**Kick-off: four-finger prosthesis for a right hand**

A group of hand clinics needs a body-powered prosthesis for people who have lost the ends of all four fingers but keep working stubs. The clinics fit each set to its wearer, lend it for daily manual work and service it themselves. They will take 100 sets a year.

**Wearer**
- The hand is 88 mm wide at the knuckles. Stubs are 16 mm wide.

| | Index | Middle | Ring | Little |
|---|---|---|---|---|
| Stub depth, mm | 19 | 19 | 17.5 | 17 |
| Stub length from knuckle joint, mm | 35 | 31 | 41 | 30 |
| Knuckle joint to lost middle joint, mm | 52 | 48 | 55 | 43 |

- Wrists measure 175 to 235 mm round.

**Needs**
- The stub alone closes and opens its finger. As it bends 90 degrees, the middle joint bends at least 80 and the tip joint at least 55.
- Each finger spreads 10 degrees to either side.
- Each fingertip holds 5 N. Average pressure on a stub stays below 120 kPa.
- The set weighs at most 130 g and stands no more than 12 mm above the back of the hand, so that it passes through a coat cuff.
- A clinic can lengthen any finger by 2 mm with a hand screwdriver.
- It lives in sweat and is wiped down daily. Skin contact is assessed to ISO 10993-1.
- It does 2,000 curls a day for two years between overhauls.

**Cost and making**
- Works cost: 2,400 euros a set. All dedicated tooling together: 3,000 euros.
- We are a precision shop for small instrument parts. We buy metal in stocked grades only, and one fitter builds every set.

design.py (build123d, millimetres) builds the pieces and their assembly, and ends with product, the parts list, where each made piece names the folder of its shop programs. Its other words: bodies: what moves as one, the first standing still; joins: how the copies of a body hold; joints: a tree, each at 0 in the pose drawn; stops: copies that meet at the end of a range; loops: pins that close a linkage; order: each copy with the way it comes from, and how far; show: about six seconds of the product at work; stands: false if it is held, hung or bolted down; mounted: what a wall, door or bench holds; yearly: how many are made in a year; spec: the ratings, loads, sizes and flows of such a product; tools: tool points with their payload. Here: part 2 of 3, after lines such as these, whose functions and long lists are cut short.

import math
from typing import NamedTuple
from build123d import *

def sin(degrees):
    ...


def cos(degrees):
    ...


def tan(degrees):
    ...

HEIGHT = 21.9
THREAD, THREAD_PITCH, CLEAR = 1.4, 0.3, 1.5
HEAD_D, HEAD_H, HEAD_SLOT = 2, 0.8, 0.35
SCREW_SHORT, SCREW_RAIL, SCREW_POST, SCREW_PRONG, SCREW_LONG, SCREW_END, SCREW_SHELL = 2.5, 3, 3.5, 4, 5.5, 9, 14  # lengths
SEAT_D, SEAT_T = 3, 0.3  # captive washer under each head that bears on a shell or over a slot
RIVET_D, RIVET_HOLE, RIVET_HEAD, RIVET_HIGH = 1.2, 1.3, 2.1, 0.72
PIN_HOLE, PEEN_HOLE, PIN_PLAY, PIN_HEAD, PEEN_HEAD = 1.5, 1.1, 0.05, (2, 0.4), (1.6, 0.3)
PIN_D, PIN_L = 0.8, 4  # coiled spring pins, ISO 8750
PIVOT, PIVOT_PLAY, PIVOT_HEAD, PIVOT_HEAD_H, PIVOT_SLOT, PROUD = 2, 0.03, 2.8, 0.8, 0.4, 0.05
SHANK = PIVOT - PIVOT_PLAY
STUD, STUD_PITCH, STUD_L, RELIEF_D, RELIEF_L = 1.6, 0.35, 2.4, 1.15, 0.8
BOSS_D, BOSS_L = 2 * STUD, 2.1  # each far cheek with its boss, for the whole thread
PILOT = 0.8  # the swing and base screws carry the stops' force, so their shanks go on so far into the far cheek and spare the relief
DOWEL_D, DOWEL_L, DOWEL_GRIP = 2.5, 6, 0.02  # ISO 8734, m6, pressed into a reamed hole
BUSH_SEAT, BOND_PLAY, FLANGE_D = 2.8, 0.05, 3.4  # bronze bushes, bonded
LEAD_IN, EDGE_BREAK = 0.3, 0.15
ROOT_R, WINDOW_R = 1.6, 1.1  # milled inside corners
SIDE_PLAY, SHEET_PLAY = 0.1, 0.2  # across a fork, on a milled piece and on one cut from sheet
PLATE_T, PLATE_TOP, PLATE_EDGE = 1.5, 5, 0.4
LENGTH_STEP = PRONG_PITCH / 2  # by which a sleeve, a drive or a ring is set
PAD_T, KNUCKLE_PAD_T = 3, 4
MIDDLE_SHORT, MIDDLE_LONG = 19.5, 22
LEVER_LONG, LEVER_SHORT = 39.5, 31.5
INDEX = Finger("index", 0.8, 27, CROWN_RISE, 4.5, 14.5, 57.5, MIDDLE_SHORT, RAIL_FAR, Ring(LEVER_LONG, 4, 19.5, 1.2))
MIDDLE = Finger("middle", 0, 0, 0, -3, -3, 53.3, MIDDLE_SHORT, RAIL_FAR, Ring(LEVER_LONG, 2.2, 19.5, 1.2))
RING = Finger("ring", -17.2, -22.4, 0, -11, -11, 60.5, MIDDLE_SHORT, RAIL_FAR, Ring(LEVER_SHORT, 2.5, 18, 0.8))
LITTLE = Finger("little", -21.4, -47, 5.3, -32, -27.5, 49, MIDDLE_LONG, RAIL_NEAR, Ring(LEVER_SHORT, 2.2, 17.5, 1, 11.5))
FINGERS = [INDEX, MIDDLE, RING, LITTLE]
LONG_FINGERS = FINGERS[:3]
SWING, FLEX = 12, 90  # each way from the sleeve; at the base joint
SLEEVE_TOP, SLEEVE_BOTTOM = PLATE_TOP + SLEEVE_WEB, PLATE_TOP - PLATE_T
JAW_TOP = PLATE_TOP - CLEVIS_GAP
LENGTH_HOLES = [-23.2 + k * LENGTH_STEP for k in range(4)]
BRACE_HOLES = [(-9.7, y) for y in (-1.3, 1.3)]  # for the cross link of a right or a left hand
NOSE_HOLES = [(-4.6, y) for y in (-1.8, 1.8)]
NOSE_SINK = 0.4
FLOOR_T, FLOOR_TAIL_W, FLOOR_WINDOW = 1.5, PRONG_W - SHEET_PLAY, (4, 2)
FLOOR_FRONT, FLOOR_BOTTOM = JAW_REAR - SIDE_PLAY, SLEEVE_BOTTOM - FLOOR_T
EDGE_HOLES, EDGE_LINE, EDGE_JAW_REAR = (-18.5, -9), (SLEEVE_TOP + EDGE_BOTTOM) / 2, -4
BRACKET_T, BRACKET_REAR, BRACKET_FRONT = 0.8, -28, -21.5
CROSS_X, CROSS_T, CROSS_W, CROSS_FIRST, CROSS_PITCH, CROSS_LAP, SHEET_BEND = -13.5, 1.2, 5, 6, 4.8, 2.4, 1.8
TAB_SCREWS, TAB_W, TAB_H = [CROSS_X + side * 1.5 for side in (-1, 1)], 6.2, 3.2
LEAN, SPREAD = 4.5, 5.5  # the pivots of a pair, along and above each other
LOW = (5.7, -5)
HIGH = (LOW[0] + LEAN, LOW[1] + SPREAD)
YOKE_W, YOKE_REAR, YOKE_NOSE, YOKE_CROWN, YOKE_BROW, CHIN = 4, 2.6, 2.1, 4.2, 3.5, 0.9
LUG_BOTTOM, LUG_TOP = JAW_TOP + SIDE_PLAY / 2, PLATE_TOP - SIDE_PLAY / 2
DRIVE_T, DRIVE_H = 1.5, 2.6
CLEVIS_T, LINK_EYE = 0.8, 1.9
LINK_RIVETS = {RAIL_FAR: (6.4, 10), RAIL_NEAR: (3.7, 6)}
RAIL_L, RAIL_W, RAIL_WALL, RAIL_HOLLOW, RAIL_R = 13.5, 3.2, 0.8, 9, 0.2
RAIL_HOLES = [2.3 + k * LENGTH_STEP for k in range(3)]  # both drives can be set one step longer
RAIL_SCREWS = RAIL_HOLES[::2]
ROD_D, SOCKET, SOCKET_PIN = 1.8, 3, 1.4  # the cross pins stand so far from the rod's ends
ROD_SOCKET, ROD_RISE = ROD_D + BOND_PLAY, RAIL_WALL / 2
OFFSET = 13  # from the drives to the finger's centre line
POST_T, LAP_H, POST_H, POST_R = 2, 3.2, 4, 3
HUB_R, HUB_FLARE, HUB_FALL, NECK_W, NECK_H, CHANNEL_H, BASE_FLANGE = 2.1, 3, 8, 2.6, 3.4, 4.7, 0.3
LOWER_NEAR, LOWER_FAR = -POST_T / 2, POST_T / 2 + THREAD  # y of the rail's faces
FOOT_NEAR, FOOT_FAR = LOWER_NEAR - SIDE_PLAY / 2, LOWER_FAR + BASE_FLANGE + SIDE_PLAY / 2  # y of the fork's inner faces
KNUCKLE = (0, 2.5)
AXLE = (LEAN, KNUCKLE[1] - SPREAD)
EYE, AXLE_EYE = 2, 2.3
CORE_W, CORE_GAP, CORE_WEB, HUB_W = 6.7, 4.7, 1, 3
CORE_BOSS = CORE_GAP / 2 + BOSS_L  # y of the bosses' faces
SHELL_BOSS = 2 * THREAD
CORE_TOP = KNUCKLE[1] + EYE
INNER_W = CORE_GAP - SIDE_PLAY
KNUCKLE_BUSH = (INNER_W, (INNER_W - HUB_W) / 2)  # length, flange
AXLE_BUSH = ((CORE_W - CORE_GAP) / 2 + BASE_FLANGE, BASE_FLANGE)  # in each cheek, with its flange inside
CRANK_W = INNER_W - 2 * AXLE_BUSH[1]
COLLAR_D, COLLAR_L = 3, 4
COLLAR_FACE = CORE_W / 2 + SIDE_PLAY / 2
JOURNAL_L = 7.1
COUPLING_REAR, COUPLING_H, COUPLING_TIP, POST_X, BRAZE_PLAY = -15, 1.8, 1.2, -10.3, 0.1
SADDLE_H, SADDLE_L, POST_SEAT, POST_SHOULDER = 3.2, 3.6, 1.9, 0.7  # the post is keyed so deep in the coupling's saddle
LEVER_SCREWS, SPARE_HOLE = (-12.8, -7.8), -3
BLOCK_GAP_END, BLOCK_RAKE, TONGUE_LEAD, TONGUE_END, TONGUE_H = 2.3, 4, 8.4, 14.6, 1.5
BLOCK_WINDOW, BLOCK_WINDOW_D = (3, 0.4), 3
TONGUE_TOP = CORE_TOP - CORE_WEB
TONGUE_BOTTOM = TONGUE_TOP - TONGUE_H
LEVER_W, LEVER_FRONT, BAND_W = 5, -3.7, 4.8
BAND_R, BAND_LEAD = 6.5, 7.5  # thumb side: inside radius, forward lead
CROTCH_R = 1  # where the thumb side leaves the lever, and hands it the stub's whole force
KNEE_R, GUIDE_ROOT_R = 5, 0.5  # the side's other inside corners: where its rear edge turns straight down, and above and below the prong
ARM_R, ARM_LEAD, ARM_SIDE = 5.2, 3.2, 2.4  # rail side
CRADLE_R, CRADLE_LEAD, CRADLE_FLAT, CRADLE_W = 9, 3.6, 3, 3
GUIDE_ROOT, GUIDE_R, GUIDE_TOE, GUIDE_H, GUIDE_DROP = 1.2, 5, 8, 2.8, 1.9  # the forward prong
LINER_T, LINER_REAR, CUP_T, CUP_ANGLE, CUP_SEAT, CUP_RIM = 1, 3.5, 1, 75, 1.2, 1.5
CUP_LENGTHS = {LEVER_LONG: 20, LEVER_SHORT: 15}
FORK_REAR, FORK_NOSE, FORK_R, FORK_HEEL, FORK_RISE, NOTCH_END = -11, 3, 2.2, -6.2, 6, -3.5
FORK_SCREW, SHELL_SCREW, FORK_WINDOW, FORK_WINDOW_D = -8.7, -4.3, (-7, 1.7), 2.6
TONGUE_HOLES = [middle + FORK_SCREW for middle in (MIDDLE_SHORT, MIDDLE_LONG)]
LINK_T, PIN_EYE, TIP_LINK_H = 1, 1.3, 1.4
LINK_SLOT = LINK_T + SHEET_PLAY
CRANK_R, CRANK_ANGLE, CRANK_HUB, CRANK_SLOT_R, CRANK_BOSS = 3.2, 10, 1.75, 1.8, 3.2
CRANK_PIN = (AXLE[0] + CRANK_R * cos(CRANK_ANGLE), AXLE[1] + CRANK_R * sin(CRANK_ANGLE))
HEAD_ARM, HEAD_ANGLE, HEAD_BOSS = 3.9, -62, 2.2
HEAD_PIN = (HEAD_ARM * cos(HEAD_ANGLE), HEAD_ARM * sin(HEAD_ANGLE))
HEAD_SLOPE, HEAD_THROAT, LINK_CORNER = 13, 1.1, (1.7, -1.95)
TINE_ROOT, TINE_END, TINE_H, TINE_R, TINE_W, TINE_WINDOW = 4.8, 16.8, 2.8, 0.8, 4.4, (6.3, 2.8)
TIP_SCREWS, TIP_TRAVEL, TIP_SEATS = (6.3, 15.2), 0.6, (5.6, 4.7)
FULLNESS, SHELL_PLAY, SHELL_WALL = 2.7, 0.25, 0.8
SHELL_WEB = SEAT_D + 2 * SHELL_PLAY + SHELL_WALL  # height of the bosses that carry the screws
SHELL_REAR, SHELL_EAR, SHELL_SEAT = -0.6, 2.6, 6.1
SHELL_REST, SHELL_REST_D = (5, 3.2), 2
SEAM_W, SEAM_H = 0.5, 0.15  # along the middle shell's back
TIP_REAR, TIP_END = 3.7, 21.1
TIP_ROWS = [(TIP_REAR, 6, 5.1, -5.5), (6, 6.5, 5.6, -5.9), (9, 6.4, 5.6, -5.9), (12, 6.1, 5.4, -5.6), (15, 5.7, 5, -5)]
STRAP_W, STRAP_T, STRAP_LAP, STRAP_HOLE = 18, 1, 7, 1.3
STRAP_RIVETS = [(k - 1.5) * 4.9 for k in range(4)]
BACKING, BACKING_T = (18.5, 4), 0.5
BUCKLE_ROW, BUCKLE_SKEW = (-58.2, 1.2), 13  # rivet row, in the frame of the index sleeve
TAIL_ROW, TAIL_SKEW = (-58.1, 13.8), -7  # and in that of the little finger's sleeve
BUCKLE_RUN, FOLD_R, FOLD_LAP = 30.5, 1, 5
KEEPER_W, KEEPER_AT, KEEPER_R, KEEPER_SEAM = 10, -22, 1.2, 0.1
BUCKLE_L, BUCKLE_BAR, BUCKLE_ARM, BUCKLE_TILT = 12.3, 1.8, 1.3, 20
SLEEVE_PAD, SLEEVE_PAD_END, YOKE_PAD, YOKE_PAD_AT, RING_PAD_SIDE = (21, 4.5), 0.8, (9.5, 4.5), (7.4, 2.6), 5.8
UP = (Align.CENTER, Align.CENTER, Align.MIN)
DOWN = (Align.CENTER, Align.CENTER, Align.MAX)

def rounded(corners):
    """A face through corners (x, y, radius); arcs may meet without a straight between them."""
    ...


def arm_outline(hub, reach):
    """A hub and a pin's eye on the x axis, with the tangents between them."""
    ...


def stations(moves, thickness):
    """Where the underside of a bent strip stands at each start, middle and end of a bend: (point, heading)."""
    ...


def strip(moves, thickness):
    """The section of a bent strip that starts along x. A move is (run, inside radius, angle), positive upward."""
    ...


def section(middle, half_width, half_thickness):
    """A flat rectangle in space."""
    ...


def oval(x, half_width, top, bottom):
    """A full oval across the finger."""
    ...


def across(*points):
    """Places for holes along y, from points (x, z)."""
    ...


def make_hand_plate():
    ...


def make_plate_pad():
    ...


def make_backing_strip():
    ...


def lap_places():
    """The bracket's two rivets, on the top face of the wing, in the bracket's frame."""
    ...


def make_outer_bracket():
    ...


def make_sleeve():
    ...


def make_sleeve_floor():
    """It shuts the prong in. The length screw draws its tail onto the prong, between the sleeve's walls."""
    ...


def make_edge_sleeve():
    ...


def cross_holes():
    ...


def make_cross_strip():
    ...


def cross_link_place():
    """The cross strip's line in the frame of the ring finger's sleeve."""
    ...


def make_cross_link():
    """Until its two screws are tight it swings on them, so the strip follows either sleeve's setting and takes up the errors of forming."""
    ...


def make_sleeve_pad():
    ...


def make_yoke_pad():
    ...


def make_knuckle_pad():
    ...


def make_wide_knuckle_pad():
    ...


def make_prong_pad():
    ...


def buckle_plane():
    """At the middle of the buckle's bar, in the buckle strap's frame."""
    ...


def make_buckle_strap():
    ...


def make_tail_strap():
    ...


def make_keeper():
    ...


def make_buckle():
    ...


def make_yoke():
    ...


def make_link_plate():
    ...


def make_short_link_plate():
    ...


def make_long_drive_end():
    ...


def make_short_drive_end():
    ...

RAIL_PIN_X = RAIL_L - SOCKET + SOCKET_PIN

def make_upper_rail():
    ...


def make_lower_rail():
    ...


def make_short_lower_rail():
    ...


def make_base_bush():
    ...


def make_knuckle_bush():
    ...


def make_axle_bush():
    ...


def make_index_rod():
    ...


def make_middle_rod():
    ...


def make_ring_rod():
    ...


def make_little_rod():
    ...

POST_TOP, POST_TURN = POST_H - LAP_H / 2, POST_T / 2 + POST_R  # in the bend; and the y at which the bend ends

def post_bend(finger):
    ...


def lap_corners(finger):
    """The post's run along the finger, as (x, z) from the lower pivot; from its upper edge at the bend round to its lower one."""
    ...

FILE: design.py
def rise_corners():
    """Its rise across the finger, as (y, z), from the lower edge round to the upper. A shoulder sets the coupling sideways."""
    seat, near, far = CORE_TOP - SADDLE_H + POST_SEAT - LOW[1], OFFSET - INNER_W / 2, OFFSET + INNER_W / 2
    return [(POST_TURN, -LAP_H / 2, 0), (POST_TURN + 2.4, -LAP_H / 2, 3), (near + 1.4, seat - 2.2, 2), (far, seat - POST_SEAT, 0.5), (far, seat, 0), (near, seat, 0),
            (near, seat + POST_SHOULDER, 0.2), (near - 0.8, seat + POST_SHOULDER, 0.4), (POST_TURN + 0.8, POST_TOP, 1), (POST_TURN, POST_TOP, 0)]


def cross_post(finger):
    with BuildPart() as post:
        extrude(Plane.XZ * rounded(lap_corners(finger)), amount=POST_T / 2, both=True)
        with BuildSketch(Plane((post_bend(finger), -POST_T / 2, -LAP_H / 2))):
            add(strip([(0, POST_R, 90)], POST_T))
        extrude(amount=POST_H)
        extrude(Plane.YZ.offset(post_bend(finger) + POST_TURN) * rounded(rise_corners()), amount=POST_T / 2, both=True)
        with across(*[(finger.rail + x, 0) for x in RAIL_HOLES]):
            Cylinder(CLEAR / 2, 2 * POST_T, mode=Mode.SUBTRACT)
    return post.part


def make_index_post():
    return cross_post(INDEX)


def make_middle_post():
    return cross_post(MIDDLE)


def make_ring_post():
    return cross_post(RING)


def make_little_post():
    return cross_post(LITTLE)


AXLE_PINS = (SOCKET - COLLAR_L - SOCKET_PIN, COLLAR_FACE)  # from the collar's face: through the rod, and through the crank


def make_axle():
    with BuildPart() as axle:
        Cylinder(COLLAR_D / 2, COLLAR_L, align=DOWN)
        Cylinder(SHANK / 2, JOURNAL_L, align=UP)
        chamfer(axle.edges().group_by(Axis.Z)[-1], LEAD_IN)
        with Locations(Location((0, 0, -COLLAR_L), (180, 0, 0))):
            CounterSinkHole(ROD_SOCKET / 2, ROD_SOCKET / 2 + LEAD_IN, SOCKET, 90)
        with across(*[(0, z) for z in AXLE_PINS]):  # both in one plane, so the rod times the crank
            Hole(PIN_D / 2)
    return axle.part


def coupling_outline():
    under, bottom, saddle, slope = CORE_TOP - COUPLING_H, KNUCKLE[1] - EYE, CORE_TOP - SADDLE_H, 60
    chin, ramp = -EYE * tan(slope / 2), SADDLE_L / 2 + SADDLE_H - COUPLING_H
    return rounded([(COUPLING_REAR, CORE_TOP, 0.4), (EYE, CORE_TOP, EYE), (EYE, bottom, EYE), (chin, bottom, EYE), (chin - (under - bottom) / tan(slope), under, ROOT_R),
                    (POST_X + ramp, under, ROOT_R), (POST_X + SADDLE_L / 2, saddle, 0.5), (POST_X - SADDLE_L / 2, saddle, 0.5), (POST_X - ramp, under, ROOT_R),
                    (COUPLING_REAR, CORE_TOP - COUPLING_TIP, 0.4)])


EYE_SEAT, COUPLING_BORE = 4.6, BUSH_SEAT + BOND_PLAY  # for the bush's flange; the bore has room for the quench


def make_coupling():
    with BuildPart() as coupling:
        extrude(Plane.XZ * coupling_outline(), amount=INNER_W / 2, both=True)
        chamfer(coupling.edges().group_by(Axis.Y)[-1], LEAD_IN)
        with Locations(Location((KNUCKLE[0], -INNER_W / 2, KNUCKLE[1]), (90, 0, 0))):
            CounterBoreHole(COUPLING_BORE / 2, EYE_SEAT / 2, KNUCKLE_BUSH[1])
        with Locations(*[(x, 0) for x in (*LEVER_SCREWS, SPARE_HOLE)]):
            Hole(THREAD / 2)
        with Locations((POST_X, 0, CORE_TOP - SADDLE_H + POST_SEAT)):  # the groove's flanks carry the post's bending and twist
            Box(POST_T + BRAZE_PLAY, 10, 10, align=DOWN, mode=Mode.SUBTRACT)
    return coupling.part


CRADLE_X = BAND_LEAD + CRADLE_LEAD + BAND_W / 2  # from the ring's rear to the middle of the cradle's end
GUIDE_BEND = (GUIDE_ROOT, GUIDE_R, -GUIDE_TOE)
BAND_Z = CORE_TOP - BAND_R  # where the ring's thumb side starts to run straight


def band_y(ring):
    """The inside of the ring's thumb side."""
    return LEVER_W / 2 + ring.flare + BAND_R


def ring_side(ring):
    """The straight length of its thumb side."""
    return ring.height + LINER_T + CUP_T - BAND_R - CRADLE_R


def band_run(ring):
    """The length of its thumb side from the lever to the straight."""
    return ring.flare + (BAND_R + ring.gauge / 2) * math.pi / 2


def lever_corners(ring):
    """The lever, with that length laid flat."""
    rear, half, end = -ring.length, LEVER_W / 2, LEVER_W / 2 + band_run(ring)
    return [(rear, half, 0), (rear, -half, 0), (LEVER_FRONT, -half, 0.6), (LEVER_FRONT, half, 0.6), (rear + BAND_W, half, CROTCH_R),
            (rear + BAND_W + BAND_LEAD, end, 0), (rear + BAND_LEAD, end, 0)]


def thumb_curl(ring):
    """The thumb side's first quarter turn. The knee's round starts in it, and on a narrow ring the crotch's round runs on into it."""
    run, slant = band_run(ring), math.degrees(math.atan2(band_run(ring), BAND_LEAD))
    round_end, knee_reach = max(CROTCH_R * (1 + cos(slant)), ring.flare), KNEE_R * tan(45 - slant / 2)
    knee_start = run - knee_reach * sin(slant)

    def across(along):
        lead = along / tan(slant)
        rear = BAND_LEAD - KNEE_R + math.sqrt(KNEE_R ** 2 - (run + knee_reach - along) ** 2) if along > knee_start else lead
        front = BAND_W + (CROTCH_R / tan(slant / 2) - math.sqrt(along * (2 * CROTCH_R - along)) if along < round_end else lead)
        ray = Vector(0, 0, 1).rotate(Axis.X, -90 * (along - ring.flare) / (run - ring.flare))
        middle = Vector((rear + front) / 2 - ring.length, LEVER_W / 2 + ring.flare, BAND_Z) + ray * (BAND_R + ring.gauge / 2)
        return section(middle, Vector(front - rear, 0, 0) / 2, ray * ring.gauge / 2)

    with BuildPart() as curl:
        for first, last, steps in ((ring.flare, round_end, 4), (round_end, knee_start, 9), (knee_start, run, 4)):
            if last > first:
                loft([across(first + (last - first) * k / steps) for k in range(steps + 1)])
    return curl.part


def side_corners(ring):
    """The thumb side's straight with the prong's root, as (x, z). Its rear edge comes down slanted from the curl."""
    rear, root, top, bottom = BAND_LEAD - ring.length, guide_root(ring), BAND_Z + band_run(ring), BAND_Z - ring_side(ring)
    low, high, toe = root.Z - GUIDE_H / 2, root.Z + GUIDE_H / 2, root.X + GUIDE_ROOT
    return [(-ring.length, top, 0), (rear, BAND_Z, KNEE_R), (rear, bottom, 0), (root.X, bottom, 0),
            (root.X, low, GUIDE_ROOT_R), (toe, low, 0), (toe, high, 0), (root.X, high, GUIDE_ROOT_R), (root.X, top, 0)]


def ring_lever(ring):
    rear, gauge, side = -ring.length, ring.gauge, ring_side(ring)
    arm_z, cradle_y, cradle_z = CORE_TOP - ARM_R, band_y(ring) - CRADLE_R, BAND_Z - side
    with BuildPart() as lever:
        with BuildSketch(Plane.XY.offset(CORE_TOP)):
            add(rounded(lever_corners(ring)))
            with Locations(*[(x + back, 0) for x in LEVER_SCREWS for back in (0, LENGTH_STEP)]):  # the second pair sets the ring back on a lengthened finger
                Circle(CLEAR / 2, mode=Mode.SUBTRACT)
        extrude(amount=gauge)
        split(bisect_by=Plane.XZ.offset(-LEVER_W / 2 - ring.flare))
        add(thumb_curl(ring))
        # Each quarter turn sweeps forward as it curls: centre, radius, angles from upright, lead before and after, width at its end.
        for y, z, radius, first, last, start, end, width in ((-LEVER_W / 2, arm_z, ARM_R, 0, -90, 0, ARM_LEAD, BAND_W),
                                                             (cradle_y, cradle_z, CRADLE_R, 90, 180, BAND_LEAD, BAND_LEAD + CRADLE_LEAD, CRADLE_W)):
            rays = [(k / 9, Vector(0, 0, 1).rotate(Axis.X, -first - (last - first) * k / 9)) for k in range(10)]
            loft([section(Vector(rear + BAND_W / 2 + start + (end - start) * part, y, z) + ray * (radius + gauge / 2), Vector(BAND_W + (width - BAND_W) * part, 0, 0) / 2, ray * gauge / 2)
                  for part, ray in rays])
        with BuildSketch(Plane.XZ.offset(LEVER_W / 2 + ARM_R)):
            left, right = rear + ARM_LEAD, rear + ARM_LEAD + BAND_W
            add(rounded([(left, arm_z, 0), (left, arm_z - ARM_SIDE, 2), (right, arm_z - ARM_SIDE, 2), (right, arm_z, 0)]))
        extrude(amount=gauge)
        with BuildSketch(Plane.XZ.offset(-band_y(ring))):
            add(rounded(side_corners(ring)))
            split(bisect_by=Plane.XZ.offset(-BAND_Z), keep=Keep.TOP)
        extrude(amount=-gauge)
        with Locations((rear + CRADLE_X, cradle_y, cradle_z - CRADLE_R)):
            Box(CRADLE_W, CRADLE_FLAT, gauge, align=(Align.CENTER, Align.MAX, Align.MAX))
        add(guide_prong(ring))
    return lever.part


def guide_root(ring):
    return Vector(BAND_LEAD + BAND_W - ring.length, band_y(ring), BAND_Z - GUIDE_DROP)


def guide_prong(ring):
    """The prong that steadies the stub's thumb side."""
    moves, root = [GUIDE_BEND, (ring.guide, 0, 0)], guide_root(ring)
    with BuildPart() as prong:
        with BuildSketch(Plane(root)):
            add(strip(moves, ring.gauge))
        extrude(amount=GUIDE_H, both=True)
        with BuildSketch(Plane.XZ):
            with Locations((root.X + stations(moves, ring.gauge)[-1][0].X, root.Z)):
                SlotOverall(2 * ring.guide, GUIDE_H, align=(Align.MAX, Align.CENTER))
        extrude(amount=2 * root.Y, both=True, mode=Mode.INTERSECT)
    return prong.part


def make_index_ring_lever():
    return ring_lever(INDEX.ring)


def make_middle_ring_lever():
    return ring_lever(MIDDLE.ring)


def make_short_ring_lever():
    return ring_lever(RING.ring)


def make_little_ring_lever():
    return ring_lever(LITTLE.ring)


LINER_R = CRADLE_R - CUP_T - LINER_T


def trough(radius, thickness):
    """A cup's or liner's section, about the middle of its flat underside."""
    with BuildSketch() as section:
        add(strip([(CRADLE_FLAT / 2, radius, CUP_ANGLE)], thickness))
        mirror(about=Plane.YZ)
    return section.face()


def ring_cup(length):
    """Origin under its rear edge. The stub presses it onto the ring's cradle, whose end lies in a seat on its underside."""
    middle, room = CRADLE_X - LINER_REAR, CRADLE_W + 2 * SHEET_PLAY
    section, seat = trough(CRADLE_R - CUP_T, CUP_T), strip([(CRADLE_FLAT, CRADLE_R, CUP_ANGLE / 2)], CUP_SEAT)
    with BuildPart() as cup:
        extrude(Plane.YZ * section, amount=length, dir=(1, 0, 0))
        with BuildSketch(Plane((middle, CRADLE_FLAT / 2, -CUP_SEAT), x_dir=(0, -1, 0), z_dir=(-1, 0, 0))):
            add(seat)
        extrude(amount=room / 2 + CUP_RIM, both=True)
        with Locations((middle, 0, 0)):
            Box(room, CRADLE_FLAT + 2 * SHEET_PLAY, CUP_SEAT, align=DOWN, mode=Mode.SUBTRACT)
    return cup.part


def make_ring_cup():
    return ring_cup(CUP_LENGTHS[LEVER_LONG])


def make_short_ring_cup():
    return ring_cup(CUP_LENGTHS[LEVER_SHORT])


def ring_liner(length):
    section = trough(LINER_R, LINER_T)
    with BuildPart() as liner:
        extrude(Plane.YZ * section, amount=length, dir=(1, 0, 0))
    return liner.part


def make_ring_liner():
    return ring_liner(CUP_LENGTHS[LEVER_LONG])


def make_short_ring_liner():
    return ring_liner(CUP_LENGTHS[LEVER_SHORT])


# ---------------------------------------------------------------- middle segment
def cheek_corners():
    """A cheek round both pivots, up to the top of the block."""
    lean = math.degrees(math.atan2(SPREAD, LEAN) + math.asin((AXLE_EYE - EYE) / math.hypot(SPREAD, LEAN)))
    front, bottom, brow = AXLE[0] + AXLE_EYE, AXLE[1] - AXLE_EYE, AXLE[1] + AXLE_EYE * tan(BLOCK_RAKE / 2)
    return [(-EYE, CORE_TOP, EYE), (front - (CORE_TOP - brow) * tan(BLOCK_RAKE), CORE_TOP, 0), (front, brow, AXLE_EYE), (front, bottom, AXLE_EYE),
            (AXLE[0] - AXLE_EYE * tan(lean / 2), bottom, AXLE_EYE), (-EYE, KNUCKLE[1] - EYE * tan((90 - lean) / 2), EYE)]


def tongue_corners():
    """From the top of the block down a ramp, and round the tongue's end."""
    top = cheek_corners()[1]
    return [top, (top[0] + CORE_WEB, TONGUE_TOP, ROOT_R), (TONGUE_END, TONGUE_TOP, 0.4), (TONGUE_END, TONGUE_BOTTOM, 0.4)]


def make_pivot_block():
    with BuildPart() as block:
        extrude(Plane.XZ * rounded(cheek_corners()), amount=CORE_W / 2, both=True)
        with across(KNUCKLE):
            Cylinder(BOSS_D / 2, CORE_BOSS, align=DOWN)
        with BuildSketch(Plane.XZ):
            Rectangle(30, 30)
            with Locations((BLOCK_GAP_END, TONGUE_BOTTOM)):
                Rectangle(30, 30, align=Align.MIN, mode=Mode.SUBTRACT)
        extrude(amount=CORE_GAP / 2, both=True, mode=Mode.SUBTRACT)
        extrude(Plane.XZ * rounded(tongue_corners() + [(BLOCK_GAP_END, TONGUE_BOTTOM, 0)]), amount=INNER_W / 2, both=True)
        with Locations(*[Location((TONGUE_LEAD, side * INNER_W / 2, TONGUE_TOP), (45, 0, 0)) for side in (1, -1)]):  # lead-ins for the fork
            Box(TONGUE_END, LEAD_IN / cos(45), LEAD_IN / cos(45), align=(Align.MIN, Align.CENTER, Align.CENTER), mode=Mode.SUBTRACT)
        with across(KNUCKLE):
            Hole(STUD / 2)
            Cylinder(PIVOT / 2, CORE_W, align=UP, mode=Mode.SUBTRACT)
        with across(AXLE):
            Hole(BUSH_SEAT / 2)
        with across(BLOCK_WINDOW):
            Hole(BLOCK_WINDOW_D / 2)
        with Locations(*[(x, 0) for x in TONGUE_HOLES]):  # one for each length of the segment
            Hole(THREAD / 2)
    return block.part


def fork_outline():
    chin = -FORK_R * tan(FORK_RISE / 2)
    return rounded([(FORK_REAR, CORE_TOP, 0.2), (-FORK_R, CORE_TOP, FORK_R), (FORK_NOSE, FORK_R / 2, 1.5), (FORK_NOSE, -FORK_R, FORK_R), (chin, -FORK_R, FORK_R),
                    (FORK_HEEL, (chin - FORK_HEEL) * tan(FORK_RISE) - FORK_R, 2), (FORK_REAR, TONGUE_BOTTOM, 1)])


def make_middle_fork():
    with BuildPart() as fork:
        extrude(Plane.XZ * fork_outline(), amount=CORE_W / 2, both=True)
        with across((0, 0)):
            Cylinder(BOSS_D / 2, CORE_BOSS, align=DOWN)
        with across((SHELL_SCREW, 0)):
            Cylinder(SHELL_BOSS / 2, CORE_BOSS, align=UP)
        with Locations((0, 0, TONGUE_TOP)):
            Box(30, CORE_GAP, 10, align=DOWN, mode=Mode.SUBTRACT)
        with BuildSketch():
            with Locations((NOTCH_END, 0)):
                SlotOverall(20, CORE_GAP, align=(Align.MIN, Align.CENTER))
        extrude(amount=CORE_TOP, mode=Mode.SUBTRACT)
        with across((0, 0)):
            Hole(STUD / 2)
            Cylinder(PIVOT / 2, CORE_W, align=UP, mode=Mode.SUBTRACT)
        with across((SHELL_SCREW, 0)):  # the screw goes on through the far cheek and the shell
            Hole(THREAD / 2)
            Cylinder(CLEAR / 2, CORE_W, align=DOWN, mode=Mode.SUBTRACT)
        with across(FORK_WINDOW):
            Hole(FORK_WINDOW_D / 2)
        with Locations((FORK_SCREW, 0)):
            Hole(CLEAR / 2)
    return fork.part


def make_crank():
    with BuildPart() as crank:  # its two bosses centre it in the block
        extrude(Plane.XZ * arm_outline(CRANK_HUB, CRANK_R), amount=HUB_W / 2, both=True)
        with across((0, 0)):
            Cylinder(CRANK_BOSS / 2, CRANK_W)
        faces = crank.edges().group_by(Axis.Y)
        chamfer(faces[0] + faces[-1], LEAD_IN)
        with BuildSketch(Plane.XZ):
            Rectangle(10, 10, align=(Align.MIN, Align.CENTER))
            Circle(CRANK_SLOT_R, mode=Mode.SUBTRACT)
        extrude(amount=LINK_SLOT / 2, both=True, mode=Mode.SUBTRACT)
        with across((0, 0)):
            Hole(PIVOT / 2)
        with across((CRANK_R, 0)):
            Hole(PEEN_HOLE / 2)
            Cylinder(PIN_HOLE / 2, HUB_W, align=UP, mode=Mode.SUBTRACT)
        Hole(PIN_D / 2)
    return crank.part


def link_span(middle):
    """From the crank's pin to the pivot head's."""
    return Vector(middle + HEAD_PIN[0], HEAD_PIN[1]) - Vector(CRANK_PIN)


def tip_link(middle):
    span = link_span(middle).length
    with BuildPart() as link:
        with BuildSketch():
            Rectangle(span, TIP_LINK_H, align=(Align.MIN, Align.CENTER))
            with Locations((0, 0), (span, 0)):
                Circle(PIN_EYE)
        extrude(amount=LINK_T / 2, both=True)
        with Locations((0, 0), (span, 0)):
            Hole(PIN_HOLE / 2)
    return link.part


def make_short_tip_link():
    return tip_link(MIDDLE_SHORT)


def make_long_tip_link():
    return tip_link(MIDDLE_LONG)


def inner_ovals(rows):
    """Sections of a shell's hollow, which is open to the rear."""
    return [oval(x - 0.1, half_width - SHELL_WALL, top - SHELL_WALL, bottom + SHELL_WALL) for x, half_width, top, bottom in rows]


def middle_shell(middle):
    """Origin at the middle joint; the tip joint lies at x = middle."""
    rows = [(SHELL_REAR - 0.4, 6.1, 6, -6.2), (5.5, 7, 6.3, -6.6), (middle - 5.5, 6.9, 6.3, -6.7), (middle + SHELL_EAR + 0.4, 6.2, 6, -6.4)]
    ear = middle + SHELL_EAR
    with BuildPart() as hollow:  # it leaves a boss on each side of the fork, a pad above it, and a rest on each cheek of the block
        loft(inner_ovals(rows))
        with BuildSketch(Plane.XZ):
            with Locations((middle + SHELL_SCREW - SHELL_WEB / 2, 0)):
                SlotOverall(20, SHELL_WEB, align=(Align.MIN, Align.CENTER))
            with Locations(SHELL_REST):
                Circle(SHELL_REST_D / 2)
        extrude(amount=10, both=True, mode=Mode.SUBTRACT)
        with Locations((middle + FORK_SCREW, 0)):
            Cylinder(INNER_W / 2, 10, align=UP, mode=Mode.SUBTRACT)
    with BuildPart() as seam:
        loft([oval(x, half_width, top + SEAM_H, bottom) for x, half_width, top, bottom in rows])
        Box(3 * middle, SEAM_W, 10, align=UP, mode=Mode.INTERSECT)
    with BuildPart() as shell:
        loft([oval(*row) for row in rows])
        add(seam.part)
        add(hollow.part, mode=Mode.SUBTRACT)
        with BuildSketch(Plane.XZ):  # both ends are raked to clear the joints as they bend
            add(rounded([(SHELL_REAR, 8, 0), (SHELL_REAR, 4.9, 0), (2.2, 4.3, 2), (10.9, -8, 0), (middle - 4.8, -8, 0), (middle - 0.6, -SHELL_EAR, 1),
                         (ear, -SHELL_EAR, SHELL_EAR), (ear, 3, 4), (middle - 2.5, 8, 0)]))
        extrude(amount=10, both=True, mode=Mode.INTERSECT)
        with BuildSketch(Plane.YZ):  # the screw draws the outer wall onto the fork's boss, so the play is all on the thumb side
            with Locations((SHELL_PLAY, CORE_TOP + SHELL_PLAY)):
                RectangleRounded(CORE_W + 2 * SHELL_PLAY, CORE_TOP + SHELL_PLAY, 0.3, align=(Align.CENTER, Align.MAX))
            with Locations((SHELL_PLAY, 0)):
                Rectangle(2 * (CORE_BOSS + SHELL_PLAY), SHELL_WEB + 2 * SHELL_PLAY)
        extrude(amount=40, both=True, mode=Mode.SUBTRACT)
        with BuildSketch():
            with Locations((middle + NOTCH_END - SHELL_PLAY, 0)):
                SlotOverall(20, CORE_GAP + 2 * SHELL_PLAY, align=(Align.MIN, Align.CENTER))
            with Locations((middle + FORK_SCREW, 0)):
                Circle(HEAD_D / 2 + 0.4)
        extrude(amount=10, mode=Mode.SUBTRACT)
        with across((middle, 0)):
            Hole(PIVOT_HEAD / 2 + SHELL_PLAY)
        with across((middle + SHELL_SCREW, 0)):
            Hole(THREAD / 2 + SHELL_PLAY)
        with Locations(Location((middle + SHELL_SCREW, -SHELL_SEAT, 0), (90, 0, 0))):
            Cylinder(SEAT_D / 2 + SHELL_PLAY, 2, align=UP, mode=Mode.SUBTRACT)
    return shell.part


def make_short_middle_shell():
    return middle_shell(MIDDLE_SHORT)


def make_long_middle_shell():
    return middle_shell(MIDDLE_LONG)


# ---------------------------------------------------------------- tip
def head_outline():
    """The hub, its arm for the link and the tines, as seen from the side."""
    def meet(first, second):  # of two lines, each given by the angle of its normal and its distance from the pivot
        (a, p), (b, q) = first, second
        return (p * sin(b) - q * sin(a)) / sin(b - a), (q * cos(a) - p * cos(b)) / sin(b - a)

    spread = math.degrees(math.acos((HEAD_BOSS - PIN_EYE) / HEAD_ARM))
    lines = [(90, TINE_H / 2), (90 - HEAD_SLOPE, HEAD_BOSS), (HEAD_ANGLE - spread, HEAD_BOSS), (HEAD_ANGLE, HEAD_ARM + PIN_EYE),
             (HEAD_ANGLE + spread, HEAD_BOSS), (-90, TINE_H / 2), (0, TINE_END)]
    radii = [4, HEAD_BOSS, PIN_EYE, PIN_EYE, HEAD_THROAT, TINE_R, TINE_R]
    return rounded([(*meet(first, second), radius) for first, second, radius in zip(lines, lines[1:] + lines[:1], radii)])


def make_pivot_head():
    with BuildPart() as head:
        extrude(Plane.XZ * head_outline(), amount=HUB_W / 2, both=True)
        with BuildSketch(Plane.XZ):
            add(head_outline())
            with Locations((TINE_ROOT, 0)):
                Rectangle(20, 20, align=(Align.MAX, Align.CENTER), mode=Mode.SUBTRACT)
        extrude(amount=TINE_W / 2, both=True)
        with BuildSketch():  # a window leaves two tines, and a block for each screw
            with Locations((sum(TIP_SCREWS) / 2, 0)):
                RectangleRounded(*TINE_WINDOW, WINDOW_R)
        extrude(amount=TINE_H, both=True, mode=Mode.SUBTRACT)
        with BuildSketch(Plane.XZ):  # slot for the link
            Rectangle(20, 20)
            with Locations(LINK_CORNER):
                Rectangle(20, 20, align=Align.MIN, mode=Mode.SUBTRACT)
        extrude(amount=LINK_SLOT / 2, both=True, mode=Mode.SUBTRACT)
        with BuildSketch(Plane.XZ):
            Circle(BUSH_SEAT / 2)
            with Locations(*[(x, 0) for x in TIP_SCREWS]):
                Circle(THREAD / 2)
        extrude(amount=TINE_W, both=True, mode=Mode.SUBTRACT)
        with across(HEAD_PIN):
            Hole(PEEN_HOLE / 2)
            Cylinder(PIN_HOLE / 2, HUB_W, align=UP, mode=Mode.SUBTRACT)
    return head.part


def make_fingertip():
    x, half_width, top, bottom = TIP_ROWS[-1]
    dome = [(x + (TIP_END - x) * sin(a), *(size * cos(a) * (1 - 0.07 * sin(2 * a)) for size in (half_width, top, bottom))) for a in (20, 40, 58, 74, 85)]
    with BuildPart() as hollow:  # it leaves a rib above and below the head, and a boss for each screw
        loft(inner_ovals(TIP_ROWS + dome[:2]))
        Box(50, SHELL_WALL, 20, mode=Mode.SUBTRACT)
        with BuildSketch(Plane.XZ.offset(TINE_W / 2)):
            for x in TIP_SCREWS:
                SlotCenterPoint((x, 0), (x + TIP_TRAVEL, 0), SHELL_WEB)
        extrude(amount=10, mode=Mode.SUBTRACT)
    with BuildPart() as tip:
        loft([oval(*row) for row in TIP_ROWS + dome])
        add(hollow.part, mode=Mode.SUBTRACT)
        with BuildSketch(Plane.XZ):  # raked below, to clear the middle shell
            Polygon((TIP_REAR - 1, -1.2), (TIP_REAR - 1, -8), (TIP_REAR + 4.2, -8), align=None)
        extrude(amount=10, both=True, mode=Mode.SUBTRACT)
        with Locations((TINE_END + TIP_TRAVEL, SHELL_PLAY, 0)):  # the outer wall is clamped to its tine
            Box(20, TINE_W + 2 * SHELL_PLAY, TINE_H + 2 * SHELL_PLAY, align=(Align.MAX, Align.CENTER, Align.CENTER), mode=Mode.SUBTRACT)
        with BuildSketch():  # open above the root of the fork
            with Locations((TIP_SCREWS[0] + 3, 0)):
                RectangleRounded(20, TINE_W - 0.4, 1.2, align=(Align.MAX, Align.CENTER))
        extrude(amount=10, mode=Mode.SUBTRACT)
        for x, seat in zip(TIP_SCREWS, TIP_SEATS):  # the tip's length is set in two slots
            for start, width in ((0, THREAD), (seat, SEAT_D)):
                with BuildSketch(Plane.XZ.offset(start)):
                    SlotCenterPoint((x, 0), (x + TIP_TRAVEL, 0), width + 2 * SHELL_PLAY)
                extrude(amount=10, mode=Mode.SUBTRACT)
    return tip.part


# ---------------------------------------------------------------- screws and rivets
# Pivot screws: plain shank, height of the head
SWING_SCREW = (PROUD + SLEEVE_TOP - JAW_TOP + PILOT, PIVOT_HEAD_H)
BASE_SCREW = (PROUD + YOKE_W / 2 + FOOT_FAR + PILOT, PIVOT_HEAD_H)
KNUCKLE_SCREW = (PROUD + (CORE_W + CORE_GAP) / 2, PIVOT_HEAD_H)
TIP_PIVOT_SCREW = (KNUCKLE_SCREW[0], 3)  # its tall head fills the shell's ear


def pivot_screw(plain, head):
    with BuildPart() as screw:
        Cylinder(PIVOT_HEAD / 2, head, align=UP)
        Cylinder(SHANK / 2, plain, align=DOWN)
        with Locations((0, 0, -plain)):
            Cylinder(RELIEF_D / 2, RELIEF_L, align=DOWN)
        with Locations((0, 0, -plain - RELIEF_L)):
            Cylinder(STUD / 2, STUD_L - RELIEF_L, align=DOWN)  # M1.6
        ends = screw.edges().filter_by(GeomType.CIRCLE).group_by(Axis.Z)
        chamfer(ends[0] + ends[-1], LEAD_IN)
        with Locations((0, 0, head)):
            Box(2 * PIVOT_HEAD, PIVOT_SLOT, PIVOT_SLOT, align=DOWN, mode=Mode.SUBTRACT)
    return screw.part


def make_swing_screw():
    return pivot_screw(*SWING_SCREW)


def make_base_screw():
    return pivot_screw(*BASE_SCREW)


def make_knuckle_screw():
    return pivot_screw(*KNUCKLE_SCREW)

def make_tip_pivot_screw():
    return pivot_screw(*TIP_PIVOT_SCREW)


def make_screw(length, washer=0):
    """Origin on the face that bears on the work, which is the captive washer's if it has one."""
    with BuildPart() as screw:
        with Locations((0, 0, washer)):
            Cylinder(HEAD_D / 2, HEAD_H, align=UP)
            fillet(screw.edges().group_by(Axis.Z)[-1], HEAD_H * 0.35)
            with Locations((0, 0, HEAD_H)):
                Box(2 * HEAD_D, HEAD_SLOT, HEAD_H, mode=Mode.SUBTRACT)
            Cylinder(THREAD / 2, length, align=DOWN)
        chamfer(screw.edges().group_by(Axis.Z)[0], THREAD_PITCH * 0.6)
        if washer:
            Cylinder(SEAT_D / 2, washer, align=UP)
    return screw.part


def make_pin(d, length):
    """A dowel or a coiled pin, about its middle."""
    with BuildPart() as pin:
        Cylinder(d / 2, length)
        chamfer(pin.edges().filter_by(GeomType.CIRCLE), d / 10)
    return pin.part


def make_rivet(grip):
    with BuildPart() as rivet:
        with BuildSketch(Plane.XZ):
            with BuildLine():
                Polyline((RIVET_HEAD / 2, 0), (RIVET_D / 2, 0), (RIVET_D / 2, -grip), (RIVET_HEAD / 2, -grip))
                TangentArc((0, RIVET_HIGH), (RIVET_HEAD / 2, 0), tangent=(1, 0))
                TangentArc((0, -grip - RIVET_HIGH), (RIVET_HEAD / 2, -grip), tangent=(1, 0))
                Line((0, RIVET_HIGH), (0, -grip - RIVET_HIGH))
            make_face()
        revolve(axis=Axis.Z)
    return rivet.part


def make_lap_rivet():
    """As it is set, flush with both faces."""
    sink, grip = (RIVET_HEAD - RIVET_D) / 2, BRACKET_T + PLATE_T
    with BuildPart() as rivet:
        with BuildSketch(Plane.XZ):
            Polygon((0, 0), (0, -grip), (RIVET_HEAD / 2, -grip), (RIVET_D / 2, sink - grip), (RIVET_D / 2, -sink), (RIVET_HEAD / 2, 0), align=None)
        revolve(axis=Axis.Z)
    return rivet.part


PIN_SHANK, PIN_TAIL = PIN_HOLE - PIN_PLAY, PEEN_HOLE - PIN_PLAY
PIN_PLAIN, LEAF = PROUD + (HUB_W + LINK_SLOT) / 2, (HUB_W - LINK_SLOT) / 2


def link_pin_blank(tail):
    """Origin under the head, which stands clear of the near leaf."""
    with BuildPart() as pin:
        Cylinder(PIN_HEAD[0] / 2, PIN_HEAD[1], align=UP)
        chamfer(pin.edges().group_by(Axis.Z)[-1], EDGE_BREAK)
        Cylinder(PIN_SHANK / 2, PIN_PLAIN, align=DOWN)
        Cylinder(PIN_TAIL / 2, PIN_PLAIN + tail, align=DOWN)
    return pin.part


def make_link_pin():
    blank = link_pin_blank(LEAF)
    with BuildPart() as pin:
        add(blank)
        with Locations((0, 0, -PIN_PLAIN - LEAF)):
            Cylinder(PEEN_HEAD[0] / 2, PEEN_HEAD[1], align=DOWN)
        fillet(pin.edges().group_by(Axis.Z)[0], EDGE_BREAK)
    return pin.part


# ---------------------------------------------------------------- places
FRAME = Pos(Z=HEIGHT)
SIDEWAYS = Rot(X=90)  # turns a screw's shank toward the thumb, or stands a flat piece on edge
TO_THUMB = Rot(X=-90)  # turns a piece's z toward the thumb
STRAP_GRIP, LINK_GRIP = PLATE_T + STRAP_T + BACKING_T, DRIVE_T + 2 * CLEVIS_T


def mount(finger):
    return Location((finger.x, finger.y, HEIGHT - finger.drop), (0, 0, finger.mount))


def base(finger):
    return Location((finger.x, finger.y, HEIGHT - finger.drop), (0, 0, finger.heading))


def drive(finger, pivot):
    return base(finger) * Pos(pivot[0], 0, pivot[1])


def knuckle(finger):
    return base(finger) * Pos(finger.knuckle, OFFSET)


def tip_joint(finger):
    return knuckle(finger) * Pos(X=finger.middle)


def crank_place(finger):
    return knuckle(finger) * Pos(AXLE[0], 0, AXLE[1]) * Rot(Y=-CRANK_ANGLE)


def rod_place(finger):
    return drive(finger, HIGH) * Pos(finger.rail + RAIL_L - SOCKET, 0, ROD_RISE)


def link_place(finger):
    span = link_span(finger.middle)
    return knuckle(finger) * Pos(CRANK_PIN[0], 0, CRANK_PIN[1]) * SIDEWAYS * Rot(Z=math.degrees(math.atan2(span.Y, span.X)))


def cup_place(finger):
    ring = finger.ring
    return knuckle(finger) * Pos(LINER_REAR - ring.length, band_y(ring) - CRADLE_R - CRADLE_FLAT / 2, BAND_Z - ring_side(ring) - CRADLE_R)


def prong_pad_place(finger):
    bend, toe = stations([GUIDE_BEND], finger.ring.gauge)[-1]
    return knuckle(finger) * Location(guide_root(finger.ring) + bend, (0, 0, toe)) * Pos(X=finger.ring.guide / 2) * SIDEWAYS


BRACKET_PLACE = mount(LITTLE) * Pos(Z=LITTLE.drop)
ROWS = [mount(INDEX) * Pos(*BUCKLE_ROW, PLATE_TOP), BRACKET_PLACE * Pos(*TAIL_ROW, PLATE_TOP)]
STRAP_PLACES = [row * Rot(Z=heading) * Pos(-STRAP_LAP, 0, -PLATE_T - STRAP_T / 2) for row, heading in zip(ROWS, (90 + BUCKLE_SKEW, -90 + TAIL_SKEW))]
BUCKLE_PLACE = STRAP_PLACES[0] * buckle_plane().location
CROSS_PLACE = BRACKET_PLACE * Pos(Z=FLOOR_BOTTOM)
LENGTH_PLACES = [mount(f) * Pos(X=LENGTH_HOLES[k]) for f, k in zip(LONG_FINGERS, (2, 0, 0))]

if __name__ == "__main__":
    sleeve, sleeve_floor, knuckle_pad, backing = make_sleeve(), make_sleeve_floor(), make_knuckle_pad(), make_backing_strip()
    yoke, long_rail, upper_rail, base_bush, knuckle_bush = make_yoke(), make_lower_rail(), make_upper_rail(), make_base_bush(), make_knuckle_bush()
    long_end, long_plate, short_plate, axle, coupling = make_long_drive_end(), make_link_plate(), make_short_link_plate(), make_axle(), make_coupling()
    cup, short_cup, liner, short_liner, prong_pad = make_ring_cup(), make_short_ring_cup(), make_ring_liner(), make_short_ring_liner(), make_prong_pad()
    block, axle_bush, fork, crank, head = make_pivot_block(), make_axle_bush(), make_middle_fork(), make_crank(), make_pivot_head()
    short_link, short_shell, fingertip = make_short_tip_link(), make_short_middle_shell(), make_fingertip()
    swing_screw, base_screw, knuckle_screw, tip_pivot_screw = make_swing_screw(), make_base_screw(), make_knuckle_screw(), make_tip_pivot_screw()
    short_screw, rail_screw, post_screw, prong_screw, brace_screw = map(make_screw, (SCREW_SHORT, SCREW_RAIL, SCREW_POST, SCREW_PRONG, SCREW_LONG))
    slot_screw, tip_screw, end_screw, shell_screw = (make_screw(length, SEAT_T) for length in (SCREW_RAIL, SCREW_LONG, SCREW_END, SCREW_SHELL))
    dowel, rail_pin, axle_pin = make_pin(DOWEL_D, DOWEL_L), make_pin(PIN_D, PIN_L), make_pin(PIN_D, PIN_L)
    strap_rivet, link_rivet, lap_rivet, link_pin = make_rivet(STRAP_GRIP), make_rivet(LINK_GRIP), make_lap_rivet(), make_link_pin()
    assembly = Compound(children=[
        FRAME * make_hand_plate(),  # Hand plate-1
        FRAME * make_plate_pad(),  # Plate pad-1
        STRAP_PLACES[0] * make_buckle_strap(),  # Buckle strap-1
        STRAP_PLACES[1] * make_tail_strap(),  # Tail strap-1
        BUCKLE_PLACE * Rot(Y=BUCKLE_TILT) * make_buckle(),  # Buckle-1
        BUCKLE_PLACE * Pos(KEEPER_AT, 0, FOLD_R + KEEPER_R) * make_keeper(),  # Keeper-1
        *[row * Pos(Z=-STRAP_GRIP) * backing for row in ROWS],  # Backing strip
        *[row * Pos(X=x) * strap_rivet for row in ROWS for x in STRAP_RIVETS],  # Strap rivet
        *[mount(f) * sleeve for f in LONG_FINGERS],  # Sleeve
        *[mount(f) * Pos(Z=FLOOR_BOTTOM) * sleeve_floor for f in LONG_FINGERS],  # Sleeve floor
        *[mount(f) * Pos(Z=FLOOR_BOTTOM - KNUCKLE_PAD_T) * knuckle_pad for f in (INDEX, MIDDLE)],  # Knuckle pad
        mount(RING) * Pos(Z=FLOOR_BOTTOM - KNUCKLE_PAD_T) * make_wide_knuckle_pad(),  # Wide knuckle pad-1
        *[place * Pos(Z=SLEEVE_TOP) * prong_screw for place in LENGTH_PLACES],  # Length screw
        *[mount(f) * Pos(x, y, SLEEVE_TOP - NOSE_SINK) * post_screw for f in LONG_FINGERS for x, y in NOSE_HOLES],  # Nose screw
        BRACKET_PLACE * make_outer_bracket(),  # Outer bracket-1
        *[BRACKET_PLACE * place * Pos(Z=BRACKET_T) * lap_rivet for place in lap_places()],  # Lap rivet
        mount(LITTLE) * make_edge_sleeve(),  # Edge sleeve-1
        *[mount(LITTLE) * Pos(x, -BRACKET_T / 2, EDGE_LINE) * SIDEWAYS * short_screw for x in EDGE_HOLES],  # Edge screw
        mount(RING) * cross_link_place() * Pos(Z=FLOOR_BOTTOM - FLOOR_T) * make_cross_link(),  # Cross link-1
        mount(RING) * Pos(*BRACE_HOLES[0], SLEEVE_TOP) * brace_screw,  # Brace screw-1
        CROSS_PLACE * make_cross_strip(),  # Cross strip-1
        CROSS_PLACE * Pos(cross_holes()[0]) * Pos(Z=CROSS_T) * slot_screw,  # Cross screw-1
        *[mount(LITTLE) * Pos(x, -YOKE_W / 2 - CROSS_T, EDGE_LINE) * SIDEWAYS * short_screw for x in TAB_SCREWS],  # Tab screw
        mount(LITTLE) * Pos(SLEEVE_PAD_END - SLEEVE_PAD[0] / 2, YOKE_W / 2 + PAD_T, SLEEVE_TOP - SLEEVE_PAD[1] / 2) * SIDEWAYS * make_sleeve_pad(),  # Sleeve pad-1
        base(LITTLE) * Pos(Y=YOKE_W / 2 + PAD_T) * SIDEWAYS * make_yoke_pad(),  # Yoke pad-1
        *[mount(f) * Pos(Z=SLEEVE_TOP + PROUD) * swing_screw for f in FINGERS],  # Swing screw
        *[base(f) * yoke for f in FINGERS],  # Yoke
        *[drive(f, LOW) * Pos(Y=-YOKE_W / 2 - PROUD) * SIDEWAYS * base_screw for f in FINGERS],  # Base screw
        *[drive(f, HIGH) * SIDEWAYS * dowel for f in FINGERS],  # Base pin
        *[drive(f, HIGH) * Pos(Y=side * (DRIVE_T + CLEVIS_T) / 2) * SIDEWAYS * long_plate for f in LONG_FINGERS for side in (-1, 1)],  # Link plate
        *[drive(LITTLE, HIGH) * Pos(Y=side * (DRIVE_T + CLEVIS_T) / 2) * SIDEWAYS * short_plate for side in (-1, 1)],  # Short link plate
        *[drive(f, HIGH) * Pos(x, -LINK_GRIP / 2) * SIDEWAYS * link_rivet for f in FINGERS for x in LINK_RIVETS[f.rail]],  # Link rivet
        *[drive(f, HIGH) * SIDEWAYS * long_end for f in LONG_FINGERS],  # Long drive end
        drive(LITTLE, HIGH) * SIDEWAYS * make_short_drive_end(),  # Short drive end-1
        *[drive(f, HIGH) * Pos(X=f.rail) * upper_rail for f in FINGERS],  # Upper rail
        *[drive(f, HIGH) * Pos(f.rail + x, -RAIL_W / 2) * SIDEWAYS * rail_screw for f in FINGERS for x in RAIL_SCREWS],  # Rail screw
        *[drive(f, HIGH) * Pos(f.rail + RAIL_PIN_X, 0, ROD_RISE) * SIDEWAYS * rail_pin for f in FINGERS],  # Rail pin
        rod_place(INDEX) * make_index_rod(),  # Index rod-1
        rod_place(MIDDLE) * make_middle_rod(),  # Middle rod-1
        rod_place(RING) * make_ring_rod(),  # Ring rod-1
        rod_place(LITTLE) * make_little_rod(),  # Little rod-1
        *[crank_place(f) * Pos(Y=-COLLAR_FACE) * TO_THUMB * axle for f in FINGERS],  # Axle
        *[crank_place(f) * Pos(Y=y - COLLAR_FACE) * axle_pin for f in FINGERS for y in AXLE_PINS],  # Axle pin
        *[drive(f, LOW) * long_rail for f in LONG_FINGERS],  # Lower rail
        drive(LITTLE, LOW) * make_short_lower_rail(),  # Short lower rail-1
        *[drive(f, LOW) * Pos(Y=LOWER_FAR + BASE_FLANGE) * SIDEWAYS * base_bush for f in FINGERS],  # Base bush
        *[drive(f, LOW) * Pos(f.rail + x, LOWER_NEAR) * SIDEWAYS * post_screw for f in FINGERS for x in RAIL_SCREWS],  # Post screw
        drive(INDEX, LOW) * make_index_post(),  # Index post-1
        drive(MIDDLE, LOW) * make_middle_post(),  # Middle post-1
        drive(RING, LOW) * make_ring_post(),  # Ring post-1
        drive(LITTLE, LOW) * make_little_post(),  # Little post-1
        *[knuckle(f) * coupling for f in FINGERS],  # Coupling
        *[at * Pos(Y=-INNER_W / 2) * TO_THUMB * knuckle_bush for f in FINGERS for at in (knuckle(f) * Pos(Z=KNUCKLE[1]), tip_joint(f))],  # Knuckle bush
        knuckle(INDEX) * make_index_ring_lever(),  # Index ring lever-1
        knuckle(MIDDLE) * make_middle_ring_lever(),  # Middle ring lever-1
        knuckle(RING) * make_short_ring_lever(),  # Short ring lever-1
        knuckle(LITTLE) * make_little_ring_lever(),  # Little ring lever-1
        *[knuckle(f) * Pos(x, 0, CORE_TOP + f.ring.gauge) * rail_screw for f in FINGERS for x in LEVER_SCREWS],  # Lever screw
        *[cup_place(f) * cup for f in (INDEX, MIDDLE)],  # Ring cup
        *[cup_place(f) * short_cup for f in (RING, LITTLE)],  # Short ring cup
        *[cup_place(f) * Pos(Z=CUP_T) * liner for f in (INDEX, MIDDLE)],  # Ring liner
        *[cup_place(f) * Pos(Z=CUP_T) * short_liner for f in (RING, LITTLE)],  # Short ring liner
        *[prong_pad_place(f) * prong_pad for f in (MIDDLE, RING)],  # Prong pad
        *[knuckle(f) * block for f in FINGERS],  # Pivot block
        *[knuckle(f) * Pos(AXLE[0], 0, AXLE[1]) * side * Pos(Z=CORE_W / 2 - AXLE_BUSH[0]) * axle_bush for f in FINGERS for side in (SIDEWAYS, TO_THUMB)],  # Axle bush
        *[knuckle(f) * Pos(0, -CORE_W / 2 - PROUD, KNUCKLE[1]) * SIDEWAYS * knuckle_screw for f in FINGERS],  # Knuckle screw
        *[crank_place(f) * crank for f in FINGERS],  # Crank
        *[link_place(f) * short_link for f in LONG_FINGERS],  # Short tip link
        link_place(LITTLE) * make_long_tip_link(),  # Long tip link-1
        *[link_place(f) * Pos(x, 0, HUB_W / 2 + PROUD) * link_pin for f in FINGERS for x in (0, link_span(f.middle).length)],  # Link pin
        *[tip_joint(f) * fork for f in FINGERS],  # Middle fork
        *[tip_joint(f) * Pos(FORK_SCREW, 0, CORE_TOP) * short_screw for f in FINGERS],  # Fork screw
        *[knuckle(f) * short_shell for f in LONG_FINGERS],  # Short middle shell
        knuckle(LITTLE) * make_long_middle_shell(),  # Long middle shell-1
        *[tip_joint(f) * Pos(SHELL_SCREW, -SHELL_SEAT) * SIDEWAYS * shell_screw for f in FINGERS],  # Shell screw
        *[tip_joint(f) * Pos(Y=-CORE_W / 2 - PROUD) * SIDEWAYS * tip_pivot_screw for f in FINGERS],  # Tip pivot screw
        *[tip_joint(f) * head for f in FINGERS],  # Pivot head
        *[tip_joint(f) * fingertip for f in FINGERS],  # Fingertip
        *[tip_joint(f) * Pos(TIP_SCREWS[0], -TIP_SEATS[0]) * SIDEWAYS * tip_screw for f in FINGERS],  # Tip screw
        *[tip_joint(f) * Pos(TIP_SCREWS[1], -TIP_SEATS[1]) * SIDEWAYS * end_screw for f in FINGERS],  # Tip end screw
    ])


# ---------------------------------------------------------------- product
def point(place, x=0, y=0, z=0):
    return [round(v, 4) for v in (place * Pos(x, y, z)).position]


def way(place, x, y, z):
    return [round(v, 6) for v in (place * Pos(x, y, z)).position - place.position]


def nth(name, finger, each=1):
    """A finger's copies of a piece of which every finger has so many."""
    first = FINGERS.index(finger) * each + 1
    return [f"{name}-{first + k}" for k in range(each)]


def sized(finger):
    """A finger's copies of the pieces that come in several sizes."""
    k, title = FINGERS.index(finger), finger.name.title()
    long = finger in LONG_FINGERS
    size = f"Short {{}}-{k + 1}" if long else "Long {}-1"
    ring = f"Ring {{}}-{k + 1}" if finger in (INDEX, MIDDLE) else f"Short ring {{}}-{k - 1}"
    return {"rod": f"{title} rod-1", "post": f"{title} post-1", "link": size.format("tip link"), "shell": size.format("middle shell"),
            "lever": "Short ring lever-1" if finger == RING else f"{title} ring lever-1",
            "end": f"Long drive end-{k + 1}" if long else "Short drive end-1", "rail": f"Lower rail-{k + 1}" if long else "Short lower rail-1",
            "plates": nth("Link plate", finger, 2) if long else ["Short link plate-1", "Short link plate-2"],
            "sleeve": f"Sleeve-{k + 1}" if long else "Edge sleeve-1", "pad": "Wide knuckle pad-1" if finger == RING else f"Knuckle pad-{k + 1}",
            "cup": ring.format("cup"), "liner": ring.format("liner"), "felts": [f"Prong pad-{k}"] * (finger in (MIDDLE, RING))}


def finger_bodies(f):
    own, bushes, pins = sized(f), nth("Knuckle bush", f, 2), nth("Link pin", f, 2)
    return {
        f"{f.name} yoke": nth("Yoke", f) + nth("Base screw", f) + nth("Base pin", f) + ["Yoke pad-1"] * (f == LITTLE),
        f"{f.name} lower drive": [own["rail"], *nth("Base bush", f), *nth("Post screw", f, 2), own["post"], *nth("Coupling", f), bushes[0],
                                  own["lever"], *nth("Lever screw", f, 2), own["cup"], own["liner"], *own["felts"]],
        f"{f.name} upper drive": [*own["plates"], own["end"], *nth("Link rivet", f, 2), *nth("Upper rail", f), *nth("Rail screw", f, 2), *nth("Rail pin", f), own["rod"],
                                  *nth("Axle", f), *nth("Axle pin", f, 2), *nth("Crank", f), pins[0]],
        f"{f.name} middle segment": [*nth("Pivot block", f), *nth("Axle bush", f, 2), *nth("Knuckle screw", f), *nth("Middle fork", f), *nth("Fork screw", f), own["shell"],
                                     *nth("Shell screw", f), *nth("Tip pivot screw", f)],
        f"{f.name} link": [own["link"]],
        f"{f.name} tip": [*nth("Pivot head", f), bushes[1], pins[1], *nth("Fingertip", f), *nth("Tip screw", f), *nth("Tip end screw", f)],
    }


def finger_pad(f):
    return point(tip_joint(f), TIP_SCREWS[1], 0, TIP_ROWS[-1][3])


def swing_range(f):
    return [f.mount - f.heading - SWING, f.mount - f.heading + SWING]


def finger_joints(f):
    def hinge(name, on, moves, at, **more):
        return {"name": f"{f.name} {name}", "type": "hinge", "on": f"{f.name} {on}", "moves": f"{f.name} {moves}", "at": at, "axis": way(base(f), 0, 1, 0), **more}

    # The fingers lie side by side, as on a hand: for one to swing right over to its stop, the neighbour in its way is spread or curled first.
    room = {INDEX: {"little swing": -SWING, "middle swing": -SWING, "ring swing": -SWING}, MIDDLE: {"little swing": -SWING, "ring swing": -SWING},
            RING: {"little swing": -SWING, "middle base": FLEX}}
    return [
        {"name": f"{f.name} swing", "type": "hinge", "on": "frame", "moves": f"{f.name} yoke", "at": point(base(f), z=(LUG_TOP + LUG_BOTTOM) / 2), "axis": [0, 0, 1],
         "range": swing_range(f), "holds_by": "hand", **({"after": room[f]} if f in room else {})},
        # The hinge runs free. The wearer's stub in the ring holds the finger straight; let go, it hangs half curled, short of its stop
        hinge("base", "yoke", "lower drive", point(drive(f, LOW)), range=[0, FLEX], holds_by="hand"),
        hinge("upper pivot", "yoke", "upper drive", point(drive(f, HIGH))),
        hinge("middle joint", "lower drive", "middle segment", point(knuckle(f), z=KNUCKLE[1])),
        hinge("crank pin", "upper drive", "link", point(link_place(f))),
        hinge("tip joint", "middle segment", "tip", point(tip_joint(f))),
    ]


def finger_loops(f):
    axis = way(base(f), 0, 1, 0)
    return [{"between": [f"{f.name} upper drive", f"{f.name} middle segment"], "at": point(crank_place(f)), "axis": axis},
            {"between": [f"{f.name} link", f"{f.name} tip"], "at": point(tip_joint(f), HEAD_PIN[0], 0, HEAD_PIN[1]), "axis": axis}]


def finger_stops(f):
    own, (yoke,) = sized(f), nth("Yoke", f)
    return ([{"joint": f"{f.name} swing", "at": at, "between": [yoke, own["sleeve"]]} for at in swing_range(f)]
            + [{"joint": f"{f.name} base", "at": at, "between": [own["rail"], yoke]} for at in (0, FLEX)])


def finger_joins(f):
    """Every screw is tightened and has medium threadlocker. Posts are brazed, and rods and bushes bonded, on a fixture whose pins hold the pivots parallel."""
    own, (rail,), (axle,), (coupling,) = sized(f), nth("Upper rail", f), nth("Axle", f), nth("Coupling", f)
    bushes, pins = nth("Knuckle bush", f, 2), nth("Axle pin", f, 2)
    bonded = [(own["rod"], rail), (own["rod"], axle), (*nth("Base bush", f), own["rail"]), (bushes[0], coupling), (bushes[1], *nth("Pivot head", f)),
              *[(bush, *nth("Pivot block", f)) for bush in nth("Axle bush", f, 2)]]  # retaining compound
    padded = [(own["liner"], own["cup"])] + [(pad, own["lever"]) for pad in (own["cup"], *own["felts"])] + [(own["pad"], *nth("Sleeve floor", f))] * (f in LONG_FINGERS)
    pressed = [(*nth("Base pin", f), *nth("Yoke", f)), *[(*nth("Rail pin", f), hub) for hub in (rail, own["rod"])],
               (pins[0], own["rod"]), (pins[0], axle), (pins[1], axle), (pins[1], *nth("Crank", f))]
    peened = zip(nth("Link pin", f, 2), nth("Crank", f) + nth("Pivot head", f))
    return [[own["post"], coupling, "braze"],  # nickel filler, in vacuum
            *[[*pair, "glue"] for pair in bonded + padded], *[[*pair, "press"] for pair in pressed], *[[*pair, "stake"] for pair in peened]]


def put(copies, place=FRAME, side=None, travel=12):
    step = {"put": copies if isinstance(copies, list) else [copies]}
    return {**step, "from": way(place, *side), "travel": travel} if side else step


FORE, AFT, THUMB, OUTER, ABOVE, BELOW = (1, 0, 0), (-1, 0, 0), (0, 1, 0), (0, -1, 0), (0, 0, 1), (0, 0, -1)
